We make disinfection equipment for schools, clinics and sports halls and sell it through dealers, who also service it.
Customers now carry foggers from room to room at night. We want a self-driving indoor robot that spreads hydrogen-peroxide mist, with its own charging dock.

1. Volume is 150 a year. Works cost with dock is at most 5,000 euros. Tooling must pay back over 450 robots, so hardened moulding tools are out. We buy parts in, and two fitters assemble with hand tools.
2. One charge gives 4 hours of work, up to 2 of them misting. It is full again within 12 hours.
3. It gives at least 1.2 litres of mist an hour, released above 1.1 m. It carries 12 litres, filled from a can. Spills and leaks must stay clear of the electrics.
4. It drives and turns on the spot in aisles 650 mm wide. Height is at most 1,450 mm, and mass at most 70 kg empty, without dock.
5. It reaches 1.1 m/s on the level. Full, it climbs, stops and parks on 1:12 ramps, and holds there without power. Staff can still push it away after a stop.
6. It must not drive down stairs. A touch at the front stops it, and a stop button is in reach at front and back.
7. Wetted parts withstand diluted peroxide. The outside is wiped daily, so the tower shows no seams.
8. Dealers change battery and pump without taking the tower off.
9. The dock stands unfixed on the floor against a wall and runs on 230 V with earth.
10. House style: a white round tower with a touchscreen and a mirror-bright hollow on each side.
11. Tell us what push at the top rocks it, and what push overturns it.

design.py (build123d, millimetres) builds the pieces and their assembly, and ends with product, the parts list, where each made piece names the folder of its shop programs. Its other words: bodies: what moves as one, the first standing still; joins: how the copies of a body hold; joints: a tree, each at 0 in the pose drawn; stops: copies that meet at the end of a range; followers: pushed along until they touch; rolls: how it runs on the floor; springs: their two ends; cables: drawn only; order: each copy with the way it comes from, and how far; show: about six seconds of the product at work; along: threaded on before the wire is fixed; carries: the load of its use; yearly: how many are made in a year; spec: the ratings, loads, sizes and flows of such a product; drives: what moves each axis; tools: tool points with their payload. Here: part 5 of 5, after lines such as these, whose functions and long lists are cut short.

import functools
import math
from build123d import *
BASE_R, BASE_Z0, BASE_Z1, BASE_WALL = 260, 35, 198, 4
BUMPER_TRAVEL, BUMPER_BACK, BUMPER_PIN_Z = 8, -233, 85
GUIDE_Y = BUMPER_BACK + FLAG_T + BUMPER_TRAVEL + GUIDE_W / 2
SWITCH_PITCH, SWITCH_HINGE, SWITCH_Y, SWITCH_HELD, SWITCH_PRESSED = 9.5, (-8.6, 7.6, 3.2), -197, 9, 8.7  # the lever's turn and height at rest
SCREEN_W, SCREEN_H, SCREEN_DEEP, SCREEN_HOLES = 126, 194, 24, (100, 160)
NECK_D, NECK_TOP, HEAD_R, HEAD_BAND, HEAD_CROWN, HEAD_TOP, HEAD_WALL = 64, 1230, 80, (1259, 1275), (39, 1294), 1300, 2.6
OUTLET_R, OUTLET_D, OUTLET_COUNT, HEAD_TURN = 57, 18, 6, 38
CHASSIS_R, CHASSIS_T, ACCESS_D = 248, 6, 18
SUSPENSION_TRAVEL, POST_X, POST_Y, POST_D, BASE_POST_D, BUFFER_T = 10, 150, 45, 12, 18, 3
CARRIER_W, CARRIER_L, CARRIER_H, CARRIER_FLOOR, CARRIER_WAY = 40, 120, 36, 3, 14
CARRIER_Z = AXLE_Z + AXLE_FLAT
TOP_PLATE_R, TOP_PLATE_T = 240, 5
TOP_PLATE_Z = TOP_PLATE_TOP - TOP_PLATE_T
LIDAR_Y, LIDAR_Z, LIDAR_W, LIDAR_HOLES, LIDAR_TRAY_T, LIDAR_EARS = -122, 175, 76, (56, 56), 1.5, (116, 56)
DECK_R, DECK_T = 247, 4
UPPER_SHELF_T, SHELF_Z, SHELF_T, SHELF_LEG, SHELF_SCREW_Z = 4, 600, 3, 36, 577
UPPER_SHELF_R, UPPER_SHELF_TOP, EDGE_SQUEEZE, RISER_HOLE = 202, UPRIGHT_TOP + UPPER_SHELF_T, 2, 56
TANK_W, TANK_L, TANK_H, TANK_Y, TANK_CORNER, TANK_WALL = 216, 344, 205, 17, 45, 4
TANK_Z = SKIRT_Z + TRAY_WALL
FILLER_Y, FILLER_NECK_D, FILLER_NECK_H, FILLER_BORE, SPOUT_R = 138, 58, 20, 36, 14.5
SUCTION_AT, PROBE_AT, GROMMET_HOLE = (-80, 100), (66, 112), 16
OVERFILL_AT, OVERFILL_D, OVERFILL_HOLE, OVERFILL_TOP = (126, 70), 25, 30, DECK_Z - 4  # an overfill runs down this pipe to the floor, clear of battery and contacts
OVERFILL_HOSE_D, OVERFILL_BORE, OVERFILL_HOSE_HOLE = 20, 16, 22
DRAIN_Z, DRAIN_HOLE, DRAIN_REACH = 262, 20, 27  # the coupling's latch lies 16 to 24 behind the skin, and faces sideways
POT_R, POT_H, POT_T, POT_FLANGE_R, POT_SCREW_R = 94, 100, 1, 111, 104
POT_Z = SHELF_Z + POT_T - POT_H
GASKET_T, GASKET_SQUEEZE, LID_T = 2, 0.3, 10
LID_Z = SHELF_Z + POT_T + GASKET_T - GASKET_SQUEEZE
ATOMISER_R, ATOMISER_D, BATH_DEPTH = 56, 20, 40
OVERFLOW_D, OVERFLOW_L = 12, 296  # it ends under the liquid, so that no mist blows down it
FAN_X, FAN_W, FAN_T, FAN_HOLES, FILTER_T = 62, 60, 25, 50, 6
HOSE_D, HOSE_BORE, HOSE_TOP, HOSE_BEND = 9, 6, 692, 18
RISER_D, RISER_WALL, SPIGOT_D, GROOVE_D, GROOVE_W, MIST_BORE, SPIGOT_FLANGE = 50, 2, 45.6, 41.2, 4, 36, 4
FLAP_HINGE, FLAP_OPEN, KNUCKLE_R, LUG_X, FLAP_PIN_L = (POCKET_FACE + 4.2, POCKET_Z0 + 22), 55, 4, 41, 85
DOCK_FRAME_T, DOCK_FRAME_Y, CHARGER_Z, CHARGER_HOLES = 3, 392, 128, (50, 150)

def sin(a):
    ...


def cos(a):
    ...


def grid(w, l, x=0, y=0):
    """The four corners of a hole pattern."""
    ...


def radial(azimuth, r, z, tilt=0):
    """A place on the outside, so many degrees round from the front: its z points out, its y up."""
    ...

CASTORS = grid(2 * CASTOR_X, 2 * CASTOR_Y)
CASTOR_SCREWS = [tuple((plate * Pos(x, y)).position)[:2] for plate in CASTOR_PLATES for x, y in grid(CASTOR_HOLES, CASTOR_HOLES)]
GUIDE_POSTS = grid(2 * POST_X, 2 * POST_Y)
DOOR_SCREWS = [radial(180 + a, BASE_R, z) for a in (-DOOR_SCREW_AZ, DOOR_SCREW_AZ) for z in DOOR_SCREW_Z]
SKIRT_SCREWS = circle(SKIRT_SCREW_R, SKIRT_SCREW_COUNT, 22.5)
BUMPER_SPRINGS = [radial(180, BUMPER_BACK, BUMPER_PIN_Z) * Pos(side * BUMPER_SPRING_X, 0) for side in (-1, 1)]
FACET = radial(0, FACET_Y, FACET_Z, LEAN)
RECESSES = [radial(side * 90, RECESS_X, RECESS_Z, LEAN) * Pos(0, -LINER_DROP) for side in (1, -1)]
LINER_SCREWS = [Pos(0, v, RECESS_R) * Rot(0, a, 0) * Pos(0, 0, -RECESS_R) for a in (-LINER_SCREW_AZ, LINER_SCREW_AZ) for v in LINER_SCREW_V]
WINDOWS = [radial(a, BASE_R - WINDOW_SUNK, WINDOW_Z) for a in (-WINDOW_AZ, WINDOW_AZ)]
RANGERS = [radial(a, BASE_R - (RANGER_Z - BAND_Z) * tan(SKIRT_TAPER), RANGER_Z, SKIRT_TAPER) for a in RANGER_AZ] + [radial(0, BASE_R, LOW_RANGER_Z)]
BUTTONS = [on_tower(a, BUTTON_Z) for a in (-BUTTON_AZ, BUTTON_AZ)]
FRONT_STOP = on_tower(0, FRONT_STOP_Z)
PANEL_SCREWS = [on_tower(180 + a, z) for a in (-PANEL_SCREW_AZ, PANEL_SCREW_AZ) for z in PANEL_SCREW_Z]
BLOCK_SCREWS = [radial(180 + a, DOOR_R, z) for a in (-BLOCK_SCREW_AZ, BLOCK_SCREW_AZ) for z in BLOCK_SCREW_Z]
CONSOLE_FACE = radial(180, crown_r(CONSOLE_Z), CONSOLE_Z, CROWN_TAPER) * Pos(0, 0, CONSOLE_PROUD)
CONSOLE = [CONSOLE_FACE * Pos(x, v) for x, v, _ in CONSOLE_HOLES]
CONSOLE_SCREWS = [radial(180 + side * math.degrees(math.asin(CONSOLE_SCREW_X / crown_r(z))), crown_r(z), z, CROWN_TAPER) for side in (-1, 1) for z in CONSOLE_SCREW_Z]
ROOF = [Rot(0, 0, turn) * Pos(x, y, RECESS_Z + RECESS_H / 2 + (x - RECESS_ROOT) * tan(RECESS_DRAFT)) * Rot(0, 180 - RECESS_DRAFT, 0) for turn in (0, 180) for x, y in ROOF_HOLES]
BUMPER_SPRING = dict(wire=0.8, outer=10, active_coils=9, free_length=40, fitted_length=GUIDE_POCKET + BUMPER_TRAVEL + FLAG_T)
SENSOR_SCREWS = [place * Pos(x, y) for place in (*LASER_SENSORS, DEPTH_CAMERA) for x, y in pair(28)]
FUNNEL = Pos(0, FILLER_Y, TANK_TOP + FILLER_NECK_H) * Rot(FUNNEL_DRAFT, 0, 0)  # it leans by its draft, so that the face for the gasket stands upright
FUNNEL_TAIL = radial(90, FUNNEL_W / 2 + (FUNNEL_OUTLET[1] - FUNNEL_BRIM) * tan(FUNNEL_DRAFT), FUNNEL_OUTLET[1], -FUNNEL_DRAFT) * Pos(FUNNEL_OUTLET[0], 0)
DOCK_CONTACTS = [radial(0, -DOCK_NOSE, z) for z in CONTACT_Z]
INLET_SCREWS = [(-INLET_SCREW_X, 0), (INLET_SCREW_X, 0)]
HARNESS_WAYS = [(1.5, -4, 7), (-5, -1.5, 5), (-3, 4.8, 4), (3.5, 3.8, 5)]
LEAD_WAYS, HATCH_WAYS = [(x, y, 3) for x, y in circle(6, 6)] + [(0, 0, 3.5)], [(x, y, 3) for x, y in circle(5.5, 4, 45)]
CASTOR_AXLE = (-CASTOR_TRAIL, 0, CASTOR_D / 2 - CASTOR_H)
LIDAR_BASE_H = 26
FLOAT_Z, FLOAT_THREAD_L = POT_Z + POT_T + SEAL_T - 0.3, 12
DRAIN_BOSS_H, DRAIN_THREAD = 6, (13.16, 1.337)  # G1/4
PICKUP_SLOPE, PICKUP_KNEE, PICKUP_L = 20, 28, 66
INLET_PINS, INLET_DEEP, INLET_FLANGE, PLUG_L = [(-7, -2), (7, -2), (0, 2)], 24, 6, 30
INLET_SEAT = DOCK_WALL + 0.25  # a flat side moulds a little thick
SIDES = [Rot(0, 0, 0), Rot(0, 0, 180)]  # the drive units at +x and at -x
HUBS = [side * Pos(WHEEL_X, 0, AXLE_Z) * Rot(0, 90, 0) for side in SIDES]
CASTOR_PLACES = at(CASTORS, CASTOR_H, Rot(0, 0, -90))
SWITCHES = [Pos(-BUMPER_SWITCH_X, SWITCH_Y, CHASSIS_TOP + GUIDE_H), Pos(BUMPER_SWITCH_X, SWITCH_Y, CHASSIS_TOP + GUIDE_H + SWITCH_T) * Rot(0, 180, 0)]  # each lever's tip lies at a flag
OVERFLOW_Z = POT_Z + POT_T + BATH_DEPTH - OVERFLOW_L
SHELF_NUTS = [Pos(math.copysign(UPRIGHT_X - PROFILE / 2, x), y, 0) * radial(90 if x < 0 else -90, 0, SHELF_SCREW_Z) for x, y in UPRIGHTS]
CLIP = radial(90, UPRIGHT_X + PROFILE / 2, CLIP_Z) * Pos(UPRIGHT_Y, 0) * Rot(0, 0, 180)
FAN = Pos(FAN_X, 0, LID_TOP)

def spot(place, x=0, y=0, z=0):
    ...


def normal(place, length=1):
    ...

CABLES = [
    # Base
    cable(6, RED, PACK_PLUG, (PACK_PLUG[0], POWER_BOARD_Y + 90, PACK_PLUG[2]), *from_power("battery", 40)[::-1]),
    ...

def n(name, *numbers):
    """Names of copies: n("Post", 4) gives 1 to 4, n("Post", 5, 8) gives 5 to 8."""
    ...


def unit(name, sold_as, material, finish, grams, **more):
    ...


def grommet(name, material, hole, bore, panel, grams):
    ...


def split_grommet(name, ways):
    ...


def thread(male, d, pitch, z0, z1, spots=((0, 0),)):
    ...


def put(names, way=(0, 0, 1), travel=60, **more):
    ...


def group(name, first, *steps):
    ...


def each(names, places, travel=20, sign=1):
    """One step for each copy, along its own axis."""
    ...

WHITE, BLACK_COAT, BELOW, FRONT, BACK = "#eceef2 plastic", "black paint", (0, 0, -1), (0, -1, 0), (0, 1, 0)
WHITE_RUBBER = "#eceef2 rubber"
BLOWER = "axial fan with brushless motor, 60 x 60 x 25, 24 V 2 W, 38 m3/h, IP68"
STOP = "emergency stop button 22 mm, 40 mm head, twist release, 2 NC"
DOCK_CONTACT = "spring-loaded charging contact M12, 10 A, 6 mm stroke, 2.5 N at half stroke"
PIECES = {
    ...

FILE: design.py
    **unit("Handle washer", "wide washer ISO 7093 for M6", "zinc steel", "zinc steel", 2.8),
    **unit("Edge seal", "steel-cored EPDM clip-on edge seal with a sponge bulb, for a 4 mm panel", "rubber EPDM", "black rubber", 130),
    **split_grommet("Harness grommet", HARNESS_WAYS), **split_grommet("Lead grommet", LEAD_WAYS), **split_grommet("Hatch grommet", HATCH_WAYS),
    **grommet("Base grommet", "silicone", OVERFILL_HOLE, OVERFILL_D, TOP_PLATE_T, 3.5), **grommet("Deck grommet", "silicone", OVERFILL_HOSE_HOLE, OVERFILL_HOSE_D, DECK_T, 2.2),
    **grommet("Riser grommet", "silicone", RISER_HOLE, RISER_D, UPPER_SHELF_T, 7), **grommet("Shelf grommet", "silicone", GROMMET_HOLE, HOSE_D, SHELF_T, 1.6),
    **grommet("Tank grommet", "silicone", GROMMET_HOLE, OVERFLOW_D, TANK_WALL, 1.4), **grommet("Hose grommet", "silicone", GROMMET_HOLE, HOSE_D, TANK_WALL, 1.8),
    **grommet("Chamber grommet", "silicone", GROMMET_HOLE, OVERFLOW_D, POT_T, 1.1), **grommet("Filler grommet", "silicone", FILLER_BORE, 28, TANK_WALL, 5),
    **grommet("Tray grommet", "silicone", GROMMET_HOLE, OVERFLOW_D, 2, 1.2), **grommet("Spill grommet", "silicone", GROMMET_HOLE, OVERFLOW_D, TOP_PLATE_T, 1.5),
    **grommet("Chassis grommet", "rubber", GROMMET_HOLE, 10, CHASSIS_T, 2),
    **unit("Roof grommet", "push-fit silicone grommet, hole 70, bore 64, panel 4.5", "silicone", WHITE_RUBBER, 9), **unit("Roof plug", "push-in EPDM cup plug for an 18 mm hole", "rubber EPDM", "black rubber", 1.2),
    **unit("Drain cover", "oblong blind silicone grommet, slot 100 x 40, panel 5", "silicone", WHITE_RUBBER, 14),
    **unit("Filler valve", "silicone duckbill valve 23 mm, flanged, thin-walled, 40 Shore A", "silicone", "#e6e0cc rubber", 1.1),
    **unit("Return valve", "silicone duckbill valve 9 mm, push-in, thin-walled, 40 Shore A", "silicone", "#e6e0cc rubber", 0.4),
    **unit("Overfill tail", "hose tail 16 mm with a spigot for solvent cement, PVC", "PVC", "grey plastic", 3),
    **unit("Overfill hose", "corrugated silicone drain hose 16 x 20, 420 long", "silicone", "#e6e0cc rubber", 52, flexible=True),
    **unit("Breather hose", "silicone hose 6 x 9, 310 long", "silicone", "#e6e0cc rubber", 13, flexible=True),
    **unit("Drain extension", "extension nipple G1/4, 27 long, PP", "PP", "white plastic", 6,
           threads=thread(True, *DRAIN_THREAD, 0, -10)["threads"] + thread(False, *DRAIN_THREAD, DRAIN_REACH, DRAIN_REACH - 11)["threads"]),
    **unit("Drain boss", "weld-in tank socket G1/4 with a tail for 6 mm hose, HDPE", "HDPE", "white plastic", 4, **thread(False, *DRAIN_THREAD, DRAIN_BOSS_H, -5)),
    **unit("Drain coupling", "self-closing quick coupling G1/4, PP with FKM seals", "PP", "white plastic", 7, **thread(True, *DRAIN_THREAD, 0, -10)),
    **unit("Pickup hose", "silicone hose 6 x 9, 86 long", "silicone", "#e6e0cc rubber", 3.5, flexible=True),
    **unit("Window seal", "oblong rubber grommet for a slot 62 x 15, panel 4", "rubber", "black rubber", 1.8), **unit("Eye seal", "thin rubber grommet, hole 28, bore 25, panel 4", "rubber", "black rubber", 1.1),
    **unit("Harness clip", "rubber-lined P-clip 16 mm for an M6 screw", "zinc steel", "zinc steel", 11), **unit("Flap pin", "knurled hinge pin 3 x 85, stainless", "stainless steel 316", "stainless steel", 4.8),
    **unit("Tank probe", "capacitive level probe 12 x 190, PVDF, 5 V", "PVDF", "white plastic", 45),
    **unit("Atomiser", "ultrasonic atomiser 1.7 MHz with oscillator, 24 V 20 W, 250 ml/h, M20 bulkhead", "stainless steel 316", "stainless steel", 75, **thread(True, ATOMISER_D, 1.5, 0, 11)),
    **unit("Atomiser seal", "flat sealing ring 20 x 30 x 1.5, silicone", "silicone", "#c8553c rubber", 0.7),
    **unit("Atomiser nut", "lock nut M20 x 1.5, PVDF", "PVDF", "white plastic", 3, **thread(False, ATOMISER_D, 1.5, 0, 6)),
    **unit("Float switch", "float switch M10 with two levels, PVDF, 0.5 A", "PVDF", "white plastic", 14, **thread(True, 10, 1.5, 0, -FLOAT_THREAD_L)),
    **unit("Float seal", "flat sealing ring 10 x 18 x 1.5, silicone", "silicone", "#c8553c rubber", 0.3),
    **unit("Float nut", "lock nut M10, PVDF", "PVDF", "white plastic", 1, **thread(False, 10, 1.5, 0, 4)),
    **unit("Inlet barb", "hose barb fitting M10, hose 6 mm, PP", "PP", "white plastic", 2, **thread(True, 10, 1.5, 0, -9)),
    **unit("Blower frame", BLOWER, "pbt, glass-filled", "black plastic", 38), **unit("Blower rotor", BLOWER, "pbt, glass-filled", "dark grey plastic", 26),
    **unit("Blower filter", "fan guard with coarse screen 60 x 60", "PP", "black plastic", 9),
    **unit("Feed pump", "peristaltic pump 24 V 10 W, 300 ml/min, on a damped foot", "PP", "#3a6ea8 plastic", 260),
    **unit("Suction hose", "silicone hose 6 x 9, 490 long", "silicone", "#e6e0cc rubber", 20, flexible=True), **unit("Feed hose", "silicone hose 6 x 9, 190 long", "silicone", "#e6e0cc rubber", 7.5, flexible=True),
    **unit("Hose clip", "spring band hose clip 9 mm, stainless", "stainless steel 304", "stainless steel", 0.6), **unit("Strainer", "suction strainer for 6 mm hose, PP", "PP", "white plastic", 2),
    **unit("Screen", "touchscreen computer, 140 x 210 glass, 12 V 8 W, with amplifier", "glass", "#1b2026 plastic", 620, **thread(False, 4, 0.7, -SCREEN_DEEP, 8 - SCREEN_DEEP, grid(*SCREEN_HOLES))),
    **unit("Face camera", "camera module with presence sensor, 5 V 1 W", "PC", "black plastic", 12), **unit("Speaker", "small loudspeaker 28 x 6, 8 ohm, 2 W", "zinc steel", "black paint", 7),
    **unit("Ranger", "ultrasonic ranger with two 10 mm capsules in rubber sleeves, 5 V, RS485", "ABS", "black plastic", 12),
    **unit("Front button", "high-head metal push button M12, momentary, 2 A", "stainless steel 304", "#74777c chrome", 6, **thread(True, 12, 0.75, 0, -18)),
    **unit("Warning label", "laminated self-adhesive label 44 x 60, printed: easily pushed over, lock away where children are about", "PC", "yellow plastic", 0.6),

    **unit("Button nut", "panel nut M12 x 0.75", "nickel brass", "nickel", 1.1, **thread(False, 12, 0.75, 0, 3)),
    **unit("Power button", "high-head metal push button M16, latching, 3 A", "stainless steel 304", "stainless steel", 11, **thread(True, 16, 1, 0, -18)),
    **unit("Release button", "high-head metal push button M16, momentary, 3 A", "stainless steel 304", "stainless steel", 11, **thread(True, 16, 1, 0, -18)),
    **unit("Charge socket", "aviation panel socket 16 mm, 2 pins, 7 A", "zinc alloy", "nickel", 12, **thread(True, 16, 1, 0, -14)),
    **unit("Console nut", "panel nut M16 x 1", "nickel brass", "nickel", 2, **thread(False, 16, 1, 0, 3)),
    **unit("Stop body", STOP, "pa6", "yellow plastic", 14, **thread(True, 22, 1.5, -13, -0.5)), **unit("Stop head", STOP, "pa6", "red plastic", 14),
    **unit("Stop nut", STOP, "pa6", "grey plastic", 4, **thread(False, 22, 1.5, -8, -2)), **unit("Stop contacts", STOP, "pa6", "grey plastic", 28),
    **unit("Charger", "enclosed battery charger 230 V to 29.4 V 4 A, 120 W, fused, with terminal cover and lamp output, on only when a battery is sensed", "aluminium", "aluminium", 660, **thread(False, 4, 0.7, 0, 6, grid(*CHARGER_HOLES))),
    **unit("Dock contact", DOCK_CONTACT, "brass", "nickel", 18, **thread(True, 12, 1, 0, -24)), **unit("Dock plunger", DOCK_CONTACT, "brass", "nickel", 8),
    **unit("Contact nut", "panel nut M12 x 1", "nickel brass", "nickel", 4, **thread(False, 12, 1, 0, 4)),
    **unit("Dock lamp", "snap-in LED pilot lamp for an 8 mm hole, 24 to 30 V, red", "PC", "#b02020 plastic", 2), **unit("Earth lug", "insulated ring lug for an M4 stud and 1.5 mm2 wire", "copper", "tin", 0.7),
    **unit("Toothed washer", "toothed lock washer DIN 6797 for M4", "spring steel", "zinc steel", 0.15),
    **unit("Mains inlet", "IEC appliance inlet C14, 10 A, screwed from behind, tapped flange", "pa6", "black plastic", 13, **thread(False, 3, 0.5, -INLET_SEAT, -INLET_SEAT - INLET_FLANGE, INLET_SCREWS)),
    **unit("Wall buffer", "rubber buffer 15 x 25 with an M4 stud", "rubber", "black rubber", 8, **thread(True, 4, 0.7, 0, -6)), **unit("Dock reflector", "retroreflector 30 mm with a snap-in stud for a 6 mm hole", "PC", "grey plastic", 2.8),
    **unit("Mains plug", "IEC cord connector C13, 10 A, moulded", "PVC", "black plastic", 15),
    **unit("Wall plug", "moulded mains plug GB 1002, 10 A, earthed", "PVC", "black plastic", 28),
}

DRIVE_SIDES = ("left", "right")  # the robot's own left lies at +x
DOCK = ["Dock case-1", "Dock frame-1", "Charger-1", "Dock lamp-1", "Mains inlet-1", "Mains plug-1", "Wall plug-1", "Earth screw-1", "Earth lug-1", "Toothed washer-1", "Earth nut-1",
        *n("Dock insert", 4), *n("Dock screw", 4), *n("Dock foot", 4), *n("Charger screw", 4), *n("Dock contact", 2), *n("Dock plunger", 2), *n("Contact nut", 2),
        *n("Inlet screw", 2), *n("Buffer insert", 2), *n("Wall buffer", 2), *n("Dock reflector", 2)]
BODIES = {"frame": ["Chassis plate-1"], "bumper": ["Bumper-1", *n("Bumper insert", 2), *n("Bumper pin", 2), *n("Switch flag", 2), *n("Flag screw", 2), *n("Flag nut", 2)],
          "lidar": ["Lidar head-1"], "blower": ["Blower rotor-1"], "flap": ["Filler flap-1", "Flap magnet-1"], "stop": ["Stop head-1"], "front stop": ["Stop head-2"], "dock": DOCK}
RUN = 700
JOINTS = [
    {"name": "dock", "type": "slide", "on": "frame", "moves": "dock", "at": spot(DOCK_CONTACTS[0]), "axis": [0, 1, 0], "range": [0, RUN], "loose": True},
    {"name": "bumper", "type": "slide", "on": "frame", "moves": "bumper", "at": [0, GUIDE_Y, BUMPER_PIN_Z], "axis": [0, 1, 0], "range": [0, BUMPER_TRAVEL]},
    {"name": "lidar", "type": "hinge", "on": "frame", "moves": "lidar", "at": [0, LIDAR_Y, LIDAR_Z + LIDAR_BASE_H], "axis": [0, 0, 1]},
    {"name": "blower", "type": "hinge", "on": "frame", "moves": "blower", "at": spot(FAN, z=10), "axis": [0, 0, 1]},
    {"name": "flap", "type": "hinge", "on": "frame", "moves": "flap", "at": [0, *FLAP_HINGE], "axis": [-1, 0, 0], "range": [0, FLAP_OPEN], "holds_by": n("Flap magnet", 2)},
    {"name": "stop", "type": "slide", "on": "frame", "moves": "stop", "at": spot(CONSOLE[1]), "axis": [0, -1, 0], "range": [0, 5], "holds_by": ["Stop head-1", "Stop body-1"]},
    {"name": "front stop", "type": "slide", "on": "frame", "moves": "front stop", "at": spot(FRONT_STOP), "axis": normal(FRONT_STOP, -1), "range": [0, 5], "holds_by": ["Stop head-2", "Stop body-2"]},
]
STOPS = [{"joint": "bumper", "at": 0, "between": ["Bumper pin-1", "Bumper guide-1"]}, {"joint": "bumper", "at": BUMPER_TRAVEL, "between": ["Switch flag-1", "Bumper guide-1"]},
         {"joint": "flap", "at": 0, "between": ["Filler flap-1", "Service panel-1"]}, {"joint": "flap", "at": FLAP_OPEN, "between": ["Filler flap-1", "Service panel-1"]}]
SPRINGS = [{"copy": name, "from": ["bumper", spot(place)], "to": ["frame", spot(place, z=BUMPER_SPRING["fitted_length"])]} for name, place in zip(n("Bumper spring", 2), BUMPER_SPRINGS)]
SPRINGS += [{"copy": name, "from": [f"{DRIVE_SIDES[x < 0]} carrier", [x, y, CARRIER_Z + CARRIER_H]], "to": ["frame", [x, y, TOP_PLATE_Z]]} for name, (x, y) in zip(n("Wheel spring", 4), GUIDE_POSTS)]
WHEELS, DRIVE_GROUPS = [], []
for k, (side, hub) in enumerate(zip(DRIVE_SIDES, HUBS), 1):
    bushes, screws, bearings = n("Carrier bush", 2 * k - 1, 2 * k), n("Clamp screw", 4 * k - 3, 4 * k), n("Hub bearing", 2 * k - 1, 2 * k)
    BODIES[f"{side} carrier"] = [f"Wheel carrier-{k}", f"Axle clamp-{k}", f"Hub stator-{k}", f"Hub brake-{k}", *bushes, *screws, *bearings]
    BODIES[f"{side} wheel"] = [f"Hub rotor-{k}", f"Tyre-{k}"]
    JOINTS += [{"name": f"{side} suspension", "type": "slide", "on": "frame", "moves": f"{side} carrier", "at": spot(SIDES[k - 1], POST_X, 0, CARRIER_Z + CARRIER_H / 2), "axis": [0, 0, 1],
                "range": [-SUSPENSION_TRAVEL, SUSPENSION_TRAVEL]},
               {"name": f"{side} wheel", "type": "hinge", "on": f"{side} carrier", "moves": f"{side} wheel", "at": spot(hub), "axis": [1, 0, 0]}]
    STOPS += [{"joint": f"{side} suspension", "at": -SUSPENSION_TRAVEL, "between": [f"Wheel carrier-{k}", f"Buffer washer-{5 - 2 * k}"]},
              {"joint": f"{side} suspension", "at": SUSPENSION_TRAVEL, "between": [bushes[k - 1], f"Buffer sleeve-{5 - 2 * k}"]}]
    WHEELS.append([f"{side} wheel", f"Tyre-{k}"])
    DRIVE_GROUPS.append(group(f"{side} drive", f"Wheel carrier-{k}", put(bushes, travel=40), put([f"Hub stator-{k}", f"Hub brake-{k}", *bearings, f"Hub rotor-{k}", f"Tyre-{k}"], BELOW, 130),
                              put(f"Axle clamp-{k}", BELOW, 30), put(screws, BELOW, 35)))
for k, place in enumerate(CASTOR_PLACES, 1):
    BODIES[f"castor fork {k}"], BODIES[f"castor wheel {k}"] = [f"Castor fork-{k}"], [f"Castor wheel-{k}"]
    JOINTS += [{"name": f"castor swivel {k}", "type": "hinge", "on": "frame", "moves": f"castor fork {k}", "at": spot(place, z=-8), "axis": [0, 0, 1]},
               {"name": f"castor wheel {k}", "type": "hinge", "on": f"castor fork {k}", "moves": f"castor wheel {k}", "at": spot(place, *CASTOR_AXLE), "axis": [1, 0, 0]}]
    WHEELS.append([f"castor wheel {k}", f"Castor wheel-{k}"])
for k, place in enumerate(SWITCHES, 1):
    BODIES[f"switch lever {k}"] = [f"Switch lever-{k}"]
    JOINTS.append({"name": f"switch {k}", "type": "hinge", "on": "frame", "moves": f"switch lever {k}", "at": spot(place, *SWITCH_HINGE), "axis": normal(place, -1), "range": [-SWITCH_HELD, 10.5 - SWITCH_HELD]})

SHELF_SEALS = ["Riser grommet-1", "Harness grommet-1", "Lead grommet-1", "Hatch grommet-1"]
# The inserts are knurled and melted in, standoffs and sheet nuts clinch, pads, gaskets and feet are self-adhesive, the filter lies on hook tape: press and glue
JOINS = [
    *[[name, f"Wheel carrier-{k // 2 + 1}", "glue"] for k, name in enumerate(n("Carrier bush", 4))],  # retaining compound
    *[[f"Buffer {kind}-{k}", f"Guide post-{k}", "press"] for kind in ("washer", "sleeve") for k in range(1, 5)],
    ["Chassis grommet-1", "Chassis plate-1", "snap"], ["Spill grommet-1", "Top plate-1", "snap"], ["Tray grommet-1", "Drip tray-1", "snap"], ["Spill pipe-1", "Tray grommet-1", "press"], ["Spill pipe-1", "Spill grommet-1", "press"],
    *[[name, "Board plate-1", "press"] for name in n("Standby nut", 2)], ["Network coupler-1", "Board plate-1", "glue"],
    *[[name, "Upper shelf-1", "press"] for name in n("Converter nut", 2)], ["Edge seal-1", "Upper shelf-1", "clamp"], *[[name, "Upper shelf-1", "snap"] for name in SHELF_SEALS],
    ["Drain boss-1", "Tank-1", "weld"], ["Pickup hose-1", "Drain boss-1", "press"], ["Breather hose-1", "Inlet barb-2", "press"], ["Hose clip-4", "Breather hose-1", "clamp"],
    *[[name, "Tower shell-1", "snap"] for name in ("Roof grommet-1", "Drain cover-1")], *[[name, "Tower shell-1", "press"] for name in n("Roof plug", 12)],
    *[[name, "Screen clamp-1", "glue"] for name in ["Face camera-1", *n("Speaker", 2)]],
    *[[name, "Battery cover-1", "glue"] for name in n("Battery pad", 2)],
    *[[name, "Battery cover-1", "press"] for name in n("Standoff", 4)],
    *[[name, "Board plate-1", "press"] for name in n("Standoff", 5, 8)], ["Door gasket-1", "Battery door-1", "glue"],
    *[[name, "Bumper-1", "press"] for name in n("Bumper insert", 2)],
    *[[name, "Top plate-1", "press"] for name in n("Tower dowel", 2)], ["Base grommet-1", "Top plate-1", "snap"],
    *[[name, "Deck-1", "press"] for name in n("Tray pin", 4)], ["Deck grommet-1", "Deck-1", "snap"],
    *[[name, "Base shell-1", "snap"] for name in n("Window seal", 2) + ["Eye seal-1"]], *[[name, "Base shell-1", "press"] for name in n("Door insert", 4)],
    *[[f"Sensor window-{k}", f"Window seal-{k}", "press"] for k in (1, 2)], ["Camera window-1", "Eye seal-1", "press"],
    *[[name, "Tank strap-1", "glue"] for name in n("Strap pad", 2)], ["Screen gasket-1", "Screen-1", "glue"],
    *[[name, "Tank-1", "snap"] for name in n("Tank grommet", 2) + n("Hose grommet", 2) + ["Filler grommet-1"]], ["Tank probe-1", "Tank grommet-2", "press"],
    *[[name, "Chamber shelf-1", "press"] for name in n("Shelf nut", 8)], *[[name, "Chamber shelf-1", "snap"] for name in n("Shelf grommet", 2)],
    ["Chamber grommet-1", "Mist chamber-1", "snap"], ["Overflow pipe-1", "Chamber grommet-1", "press"], ["Return valve-1", "Overflow pipe-1", "press"],
    ["Riser spigot-1", "Chamber lid-1", "weld"],  # hot-gas weld
    ["Riser seal-1", "Riser spigot-1", "press"], ["Riser seal-2", "Neck-1", "press"], ["Riser-1", "Riser seal-1", "press"],
    ["Suction hose-1", "Feed pump-1", "press"], ["Feed hose-1", "Feed pump-1", "press"], ["Feed hose-1", "Inlet barb-1", "press"], ["Strainer-1", "Suction hose-1", "press"],
    ["Hose clip-1", "Suction hose-1", "clamp"], ["Hose clip-2", "Feed hose-1", "clamp"], ["Hose clip-3", "Feed hose-1", "clamp"],
    *[[name, "Tower shell-1", "press"] for name in n("Shell insert", 20) + n("Liner insert", 8)], *[[name, "Tower shell-1", "snap"] for name in n("Ranger", 7)],
    ["Head bowl-1", "Neck-1", "glue"], ["Head cap-1", "Head bowl-1", "glue"],
    ["Flap pin-1", "Service panel-1", "press"], ["Intake filter-1", "Service panel-1", "glue"],
    *[[name, "Filler funnel-1", "glue"] for name in ("Funnel lid-1", "Overfill tail-1", "Filler gasket-1")], ["Filler valve-1", "Filler funnel-1", "press"],
    ["Overfill hose-1", "Overfill tail-1", "press"], ["Overfill pipe-1", "Base grommet-1", "press"],
    ["Flap magnet-1", "Filler flap-1", "press"], ["Flap magnet-2", "Service panel-1", "glue"], ["Warning label-1", "Console panel-1", "glue"],
    *[[name, "Dock frame-1", "glue"] for name in n("Dock foot", 4)], *[[name, "Dock case-1", "snap"] for name in n("Dock reflector", 2)],
    *[[name, "Dock case-1", "press"] for name in n("Dock insert", 4) + n("Buffer insert", 2)], ["Dock lamp-1", "Dock case-1", "snap"], ["Mains plug-1", "Mains inlet-1", "press"],
]

INTO_FACET, INTO_CONSOLE, LINER_PLACES = normal(FACET, -1), normal(CONSOLE_FACE, -1), [recess * screw for recess in RECESSES for screw in LINER_SCREWS]
TOWER = [
    group("drain", "Drain boss-1", put("Pickup hose-1", FRONT, 20)),
    group("tank", "Tank-1", {"put": ["@drain"], "path": [[0, PICKUP_KNEE, 0], [0, 80 * cos(PICKUP_SLOPE), 80 * sin(PICKUP_SLOPE)]]}, put("Drain extension-1", BACK, 20), put("Drain coupling-1", BACK, 20),
          put(n("Tank grommet", 2) + n("Hose grommet", 2) + ["Filler grommet-1"], travel=15), put("Tank probe-1", travel=220)),
    group("tray", "Drip tray-1", put("Tray grommet-1", travel=30)),
    group("shelf", "Chamber shelf-1", put(n("Shelf nut", 8), BELOW, 10), put(n("Shelf grommet", 2), travel=15)),
    *[group(f"atomiser {k}", f"Atomiser-{k}", put(f"Atomiser seal-{k}", travel=15)) for k in range(1, 7)],
    group("float", "Float switch-1", put("Float seal-1", BELOW, 15)),
    group("overflow", "Overflow pipe-1", put("Return valve-1", BELOW, 25)),
    group("chamber", "Mist chamber-1", put("Chamber grommet-1", travel=110), *[put(f"@atomiser {k}", BELOW, 20) for k in range(1, 7)], put(n("Atomiser nut", 6), travel=110),
          put("@float", travel=120), put("Float nut-1", BELOW, 15), put("@overflow", BELOW, 50)),
    group("lid", "Chamber lid-1", put("Riser spigot-1", travel=40), put("Riser seal-1", travel=15), put(n("Inlet barb", 2), travel=15),
          put(["Blower frame-1", "Blower rotor-1"], travel=30), put("Blower filter-1", travel=20), put(n("Blower screw", 4), travel=50)),
    group("suction line", "Suction hose-1", put("Strainer-1", BELOW, 20)),
    group("feed line", "Feed hose-1", put("Hose clip-3", BELOW, 15)),
    group("breather line", "Breather hose-1", put("Hose clip-4", BELOW, 15)),
    group("funnel", "Filler funnel-1", put("Filler valve-1", normal(FUNNEL), 160), put("Overfill tail-1", normal(FUNNEL * FUNNEL_TAIL), 15), put("Funnel lid-1", travel=15),
          put("Filler gasket-1", BACK, 15), put("Feed pump-1", travel=20), put(n("Pump screw", 4), travel=15)),
    group("controller", "Board plate-1", put(n("Standoff", 5, 8) + n("Standby nut", 2), FRONT, 15), put(["Network coupler-1", "Standby battery-1"], BACK, 15),
          put(n("Standby screw", 2), BACK, 15), put("Mist board-1", BACK, 30), put(n("Board screw", 5, 8), BACK, 15)),
    group("masts", "Upper shelf-1", put(n("Converter nut", 2), BELOW, 15), put(SHELF_SEALS + ["Edge seal-1"], travel=15), put(n("Mast", 2), travel=30), put(n("Frame screw", 5, 6), BELOW, 30),
          put("Mist converter-1", travel=20), put(n("Converter screw", 2), travel=15), put("Slot nut-5", travel=320), put("Slot nut-6", travel=150), put("@controller", BACK, 60), put(n("Slot screw", 5, 6), BACK, 20)),
    group("screen", "Screen-1", put("Screen gasket-1", INTO_FACET, 35)),
    group("clamp", "Screen clamp-1", put(["Face camera-1", *n("Speaker", 2)], normal(FACET), 15)),
    group("skin", "Tower shell-1", *[{"put": [name], "path": [[0, 0, 10], [round(-x / 2), round(-y / 2), 0], [0, 0, -40]]} for name, (x, y) in zip(n("Shell insert", 8), SKIRT_SCREWS)],
          *each(n("Shell insert", 9, 20), PANEL_SCREWS + CONSOLE_SCREWS, 10, -1), *[{"put": [name], "path": [normal(place, -70), [0, 0, -120]]} for name, place in zip(n("Ranger", 7), RANGERS)],
          *each(n("Liner insert", 8), LINER_PLACES, 10, -1), *each(n("Liner", 2), RECESSES, 90), *each(n("Liner screw", 8), LINER_PLACES),
          put("@screen", normal(FACET), 40), {"put": ["@clamp"], "path": [normal(FACET, -32), [0, 0, -900]]}, put(n("Screen screw", 4), INTO_FACET, 15),
          *each(n("Roof plug", 12), ROOF, 10), put("Drain cover-1", BACK, 15), put("Roof grommet-1", travel=15),
          *each(n("Front button", 2), BUTTONS, 30), *each(n("Button nut", 2), BUTTONS, 25, -1),
          put(["Stop body-2", "Stop head-2"], normal(FRONT_STOP), 20), put("Stop nut-2", normal(FRONT_STOP, -1), 25), put("Stop contacts-2", normal(FRONT_STOP, -1), 20)),
    group("head", "Neck-1", put("Riser seal-2", BELOW, 15), put("Head bowl-1", travel=20), put("Head cap-1", travel=20)),
    group("flap", "Filler flap-1", put("Flap magnet-1", FRONT, 10)),
    group("service panel", "Service panel-1", put("Intake filter-1", FRONT, 30), put("Flap magnet-2", BACK, 10), put("@flap", BACK, 70), put("Flap pin-1", (1, 0, 0), 95)),
    group("console", "Console panel-1", put("Warning label-1", normal(CONSOLE_FACE), 15), put(["Power button-1", "Charge socket-1", "Release button-1", "Handle-1"], normal(CONSOLE_FACE), 30), put(["Stop body-1", "Stop head-1"], normal(CONSOLE_FACE), 20),
          put(n("Console nut", 3) + n("Handle washer", 2) + ["Stop nut-1"], INTO_CONSOLE, 25), put(n("Handle screw", 2) + ["Stop contacts-1"], INTO_CONSOLE, 20)),
    group("tower", "Deck-1", put(["Deck grommet-1", *n("Tray pin", 4)], travel=15), put("Tower plug-1", BELOW, 30), put(n("Connector screw", 3, 4), BELOW, 15),
          put(n("Upright", 4), travel=30), put(n("Slot post", 4), BELOW, 30), put("@tray", travel=540), put("@tank", travel=540),
          put(n("Strap pad", 2), travel=340), put("Tank strap-1", travel=540), put(n("Strap screw", 2), travel=15), put(n("Slot nut", 4), travel=180), put("@shelf", travel=190), *each(n("Slot screw", 4), SHELF_NUTS),
          put("@chamber", travel=520), put("Chamber gasket-1", travel=160), put("@lid", travel=240), put(n("Lid screw", 6), travel=30),
          {"put": ["Overfill hose-1"], "path": [[0, 0, 40], [60, 0, 0]]}, put("@suction line", travel=400), put("@feed line", travel=40), put("@breather line", travel=200),
          put("Slot nut-7", travel=280), put("Harness clip-1", normal(CLIP), 30), put("Slot screw-7", normal(CLIP), 20),
          put("@masts", travel=30), put(n("Frame screw", 4), travel=30), put("Neck collar-1", travel=30), put(n("Collar screw", 2), travel=45),
          put("@skin", travel=980), put(n("Skirt screw", 8), BELOW, 15), put("Riser-1", travel=600), put("@head", travel=60),
          *[{"put": names, "path": [[0, 0, lift], [0, 200, 0]]} for names, lift in ((["@funnel"], 15), (n("Funnel screw", 2), 70), (n("Hose clip", 2), 12))],  # through the hatch
          put("@service panel", BACK, 60), put("@console", normal(CONSOLE_FACE), 60), *each(n("Shell screw", 12), PANEL_SCREWS + CONSOLE_SCREWS)),
]
ORDER = [
    {"put": ["Chassis plate-1"]},
    *[put([f"Castor plate-{k}", f"Castor fork-{k}", f"Castor wheel-{k}"], BELOW, 30) for k in range(1, 5)],
    *[{"put": [f"Castor screw-{k + 1}"], "path": [[0, 0, -10], [round(a - b) for a, b in zip(screw, CASTORS[k // 4])] + [0]]} for k, screw in enumerate(CASTOR_SCREWS)],  # each fork is swung aside for the driver
    put(n("Cliff sensor", 4), BELOW, 20), put(n("Cliff screw", 8), BELOW, 25), put("Chassis grommet-1", travel=15), put(n("Tip skid", 4), BELOW, 20), put(n("Skid screw", 4), travel=40),
    put(n("Base post", 4), travel=20), put(n("Buffer washer", 4), travel=15), *DRIVE_GROUPS, put("@left drive", travel=200), put("@right drive", travel=200),
    *[step for k in range(1, 5) for step in (group(f"guide post {k}", f"Guide post-{k}", put(f"Buffer sleeve-{k}", travel=40)), put(f"@guide post {k}", travel=90))],
    put(n("Post screw", 8), BELOW, 25), put(n("Wheel spring", 4), travel=70),
    group("cover", "Battery cover-1", put(n("Standoff", 4), BELOW, 15), put(n("Battery pad", 2), BELOW, 90)), put("@cover", travel=120), put(n("Cover screw", 4), travel=15),
    put(["Navigation computer-1", "Power board-1", "Motor driver-1"], travel=120), put(n("Computer screw", 4) + n("Board screw", 4) + n("Chassis screw", 4), travel=15),
    group("bumper strip", "Bumper-1", put(n("Bumper insert", 2), BACK, 20)),
    group("bumper unit", "Bumper guide-1", *[put([f"Bumper switch-{k}", f"Switch lever-{k}", f"Switch terminals-{k}"], travel=15) for k in (1, 2)], put(n("Switch screw", 4), travel=20), put(n("Bumper spring", 2), FRONT, 30),
          put("@bumper strip", FRONT, 30), put(n("Switch flag", 2), travel=40), put(n("Bumper pin", 2), BACK, 60), put(n("Flag screw", 2), BACK, 15), put(n("Flag nut", 2), BACK, 15)),
    put("@bumper unit", FRONT, 90), put(n("Guide screw", 4), travel=35),
    group("sensors", "Sensor bracket-1", put(n("Laser sensor", 2) + ["Depth camera-1"], FRONT, 15), *each(n("Sensor screw", 6), SENSOR_SCREWS, 15, -1)), put("@sensors", travel=120), put(n("Chassis screw", 5, 6), travel=15),
    group("scanner", "Lidar tray-1", put(["Lidar base-1", "Lidar head-1"], travel=30), put(n("Lidar screw", 4), BELOW, 15)),
    group("top", "Top plate-1", put(n("Tower dowel", 2) + ["Base grommet-1", "Spill grommet-1", "Base socket-1"], travel=20), put(n("Connector screw", 2), travel=15),
          put("@scanner", BELOW, 50), put(n("Tray screw", 4), BELOW, 15)), put("@top", travel=40), put(n("Post screw", 9, 16), travel=25),
    group("contacts", "Contact block-1", put(n("Charging strip", 2), BACK, 10), put(n("Strip screw", 4), FRONT, 20)),
    group("base skin", "Base shell-1", *each(n("Window seal", 2), WINDOWS), *each(n("Sensor window", 2), WINDOWS), put("Eye seal-1", FRONT, 15), put("Camera window-1", FRONT, 15),
          *each(n("Door insert", 4), DOOR_SCREWS, 10, -1)),
    put("@base skin", travel=210), put(n("Ledge washer", 4), travel=10), put(n("Ledge screw", 4), travel=20),
    *TOWER, put("@tower", travel=60), put(n("Tower screw", 4), BELOW, 160), put(["Spill pipe-1", "Overfill pipe-1"], BELOW, 200),  # the robot stands on blocks for these
    group("door", "Battery door-1", put("@contacts", BACK, 20), *each(n("Block screw", 4), BLOCK_SCREWS), put("Door gasket-1", FRONT, 20)),
    put("Battery-1", BACK, 320), put("Battery keeper-1", BACK, 70), {"put": n("Keeper screw", 2), "path": [[0, 0, 12], [0, 60, 0]]}, put("@door", BACK, 30), *each(n("Door screw", 4), DOOR_SCREWS),
    group("dock cover", "Dock case-1", *[put([f"Dock contact-{k}", f"Dock plunger-{k}"], FRONT, 35) for k in (1, 2)], {"put": n("Contact nut", 2), "path": [[0, 75, 0], [0, 0, -160]]},
          put("Dock lamp-1", FRONT, 25), {"put": ["Mains inlet-1"], "path": [[-60, 0, 0], [0, 0, -110]]}, put(n("Inlet screw", 2), (1, 0, 0), 15), put(n("Dock insert", 4), BELOW, 10),
          put(n("Buffer insert", 2), BACK, 10), put(n("Wall buffer", 2), BACK, 15), put(n("Dock reflector", 2), FRONT, 10)),
    group("dock", "Dock frame-1", put("Charger-1", FRONT, 20), put(n("Charger screw", 4), BACK, 15), put("Earth screw-1", BELOW, 15), put("Earth lug-1", travel=15), put("Toothed washer-1", travel=15), put("Earth nut-1", travel=15),
          put("@dock cover", travel=260), put(n("Dock screw", 4) + n("Dock foot", 4), BELOW, 20), put("Mains plug-1", (1, 0, 0), 25)),
    put("@dock", BACK, 60), put("Wall plug-1", travel=60),
]

product = {
    "name": "Hydrogen-peroxide disinfection robot with charging dock",
    "yearly": 150,
    "pieces": PIECES,
    "bodies": BODIES,
    "joins": JOINS,
    "joints": JOINTS,
    "stops": STOPS,
    "springs": SPRINGS,
    "followers": [{"joint": f"switch {k}", "between": [f"Switch lever-{k}", f"Flag screw-{k}"], "toward": -1} for k in (1, 2)],
    "rolls": {"along": [0, -1, 0], "wheels": WHEELS},
    "drives": [
        *[{"joint": f"{side} wheel", "by": [f"Hub stator-{k}", f"Hub rotor-{k}"], "rated": 5, "peak": 12, "speed": 780} for k, side in enumerate(DRIVE_SIDES, 1)],  # 1.1 m/s
        {"joint": "lidar", "by": ["Lidar base-1", "Lidar head-1"], "rated": 0.005, "peak": 0.015, "speed": 3600},
        {"joint": "blower", "by": ["Blower frame-1", "Blower rotor-1"], "rated": 0.002, "peak": 0.005, "speed": 27000},
    ],
    "tools": [{"on": "Tank-1", "at": [0, TANK_Y, TANK_Z + TANK_H / 2], "payload_kg": 12}],
    "carries": [{"on": ["Tank-1"], "newtons": 120}],
    "cables": CABLES,
    "order": ORDER,
    "show": [
        {"move": {"roll": RUN, "dock": RUN, "lidar": 1080, "blower": 1440}, "seconds": 2.5},
        {"move": {"bumper": BUMPER_TRAVEL, "lidar": 1260, "blower": 1800}, "seconds": 0.5},
        {"move": {"roll": 0, "dock": 0, "bumper": 0, "lidar": 2340, "blower": 3240}, "seconds": 2.5},
        {"move": {"flap": FLAP_OPEN}, "seconds": 0.8},
        {"move": {"flap": 0}, "seconds": 0.7},
    ],
    "spec": {"grams": 62500,
             "size": [2 * BASE_R, None, HEAD_TOP], "volts": 24, "watts": 180, "run_hours": 4,
             "flows": [{"of": "air", "bar": 0.001, "in": [FAN_X, 0, LID_Z + LID_T / 2], "out": spot(radial(HEAD_TURN, OUTLET_R, HEAD_BAND[1] + 9)), "bore": 15},
                       {"of": "hydrogen peroxide", "bar": 0.001, "in": [0, 0, POT_Z + BATH_DEPTH], "out": [0, 0, OVERFLOW_Z + 25], "bore": 8}]},
}
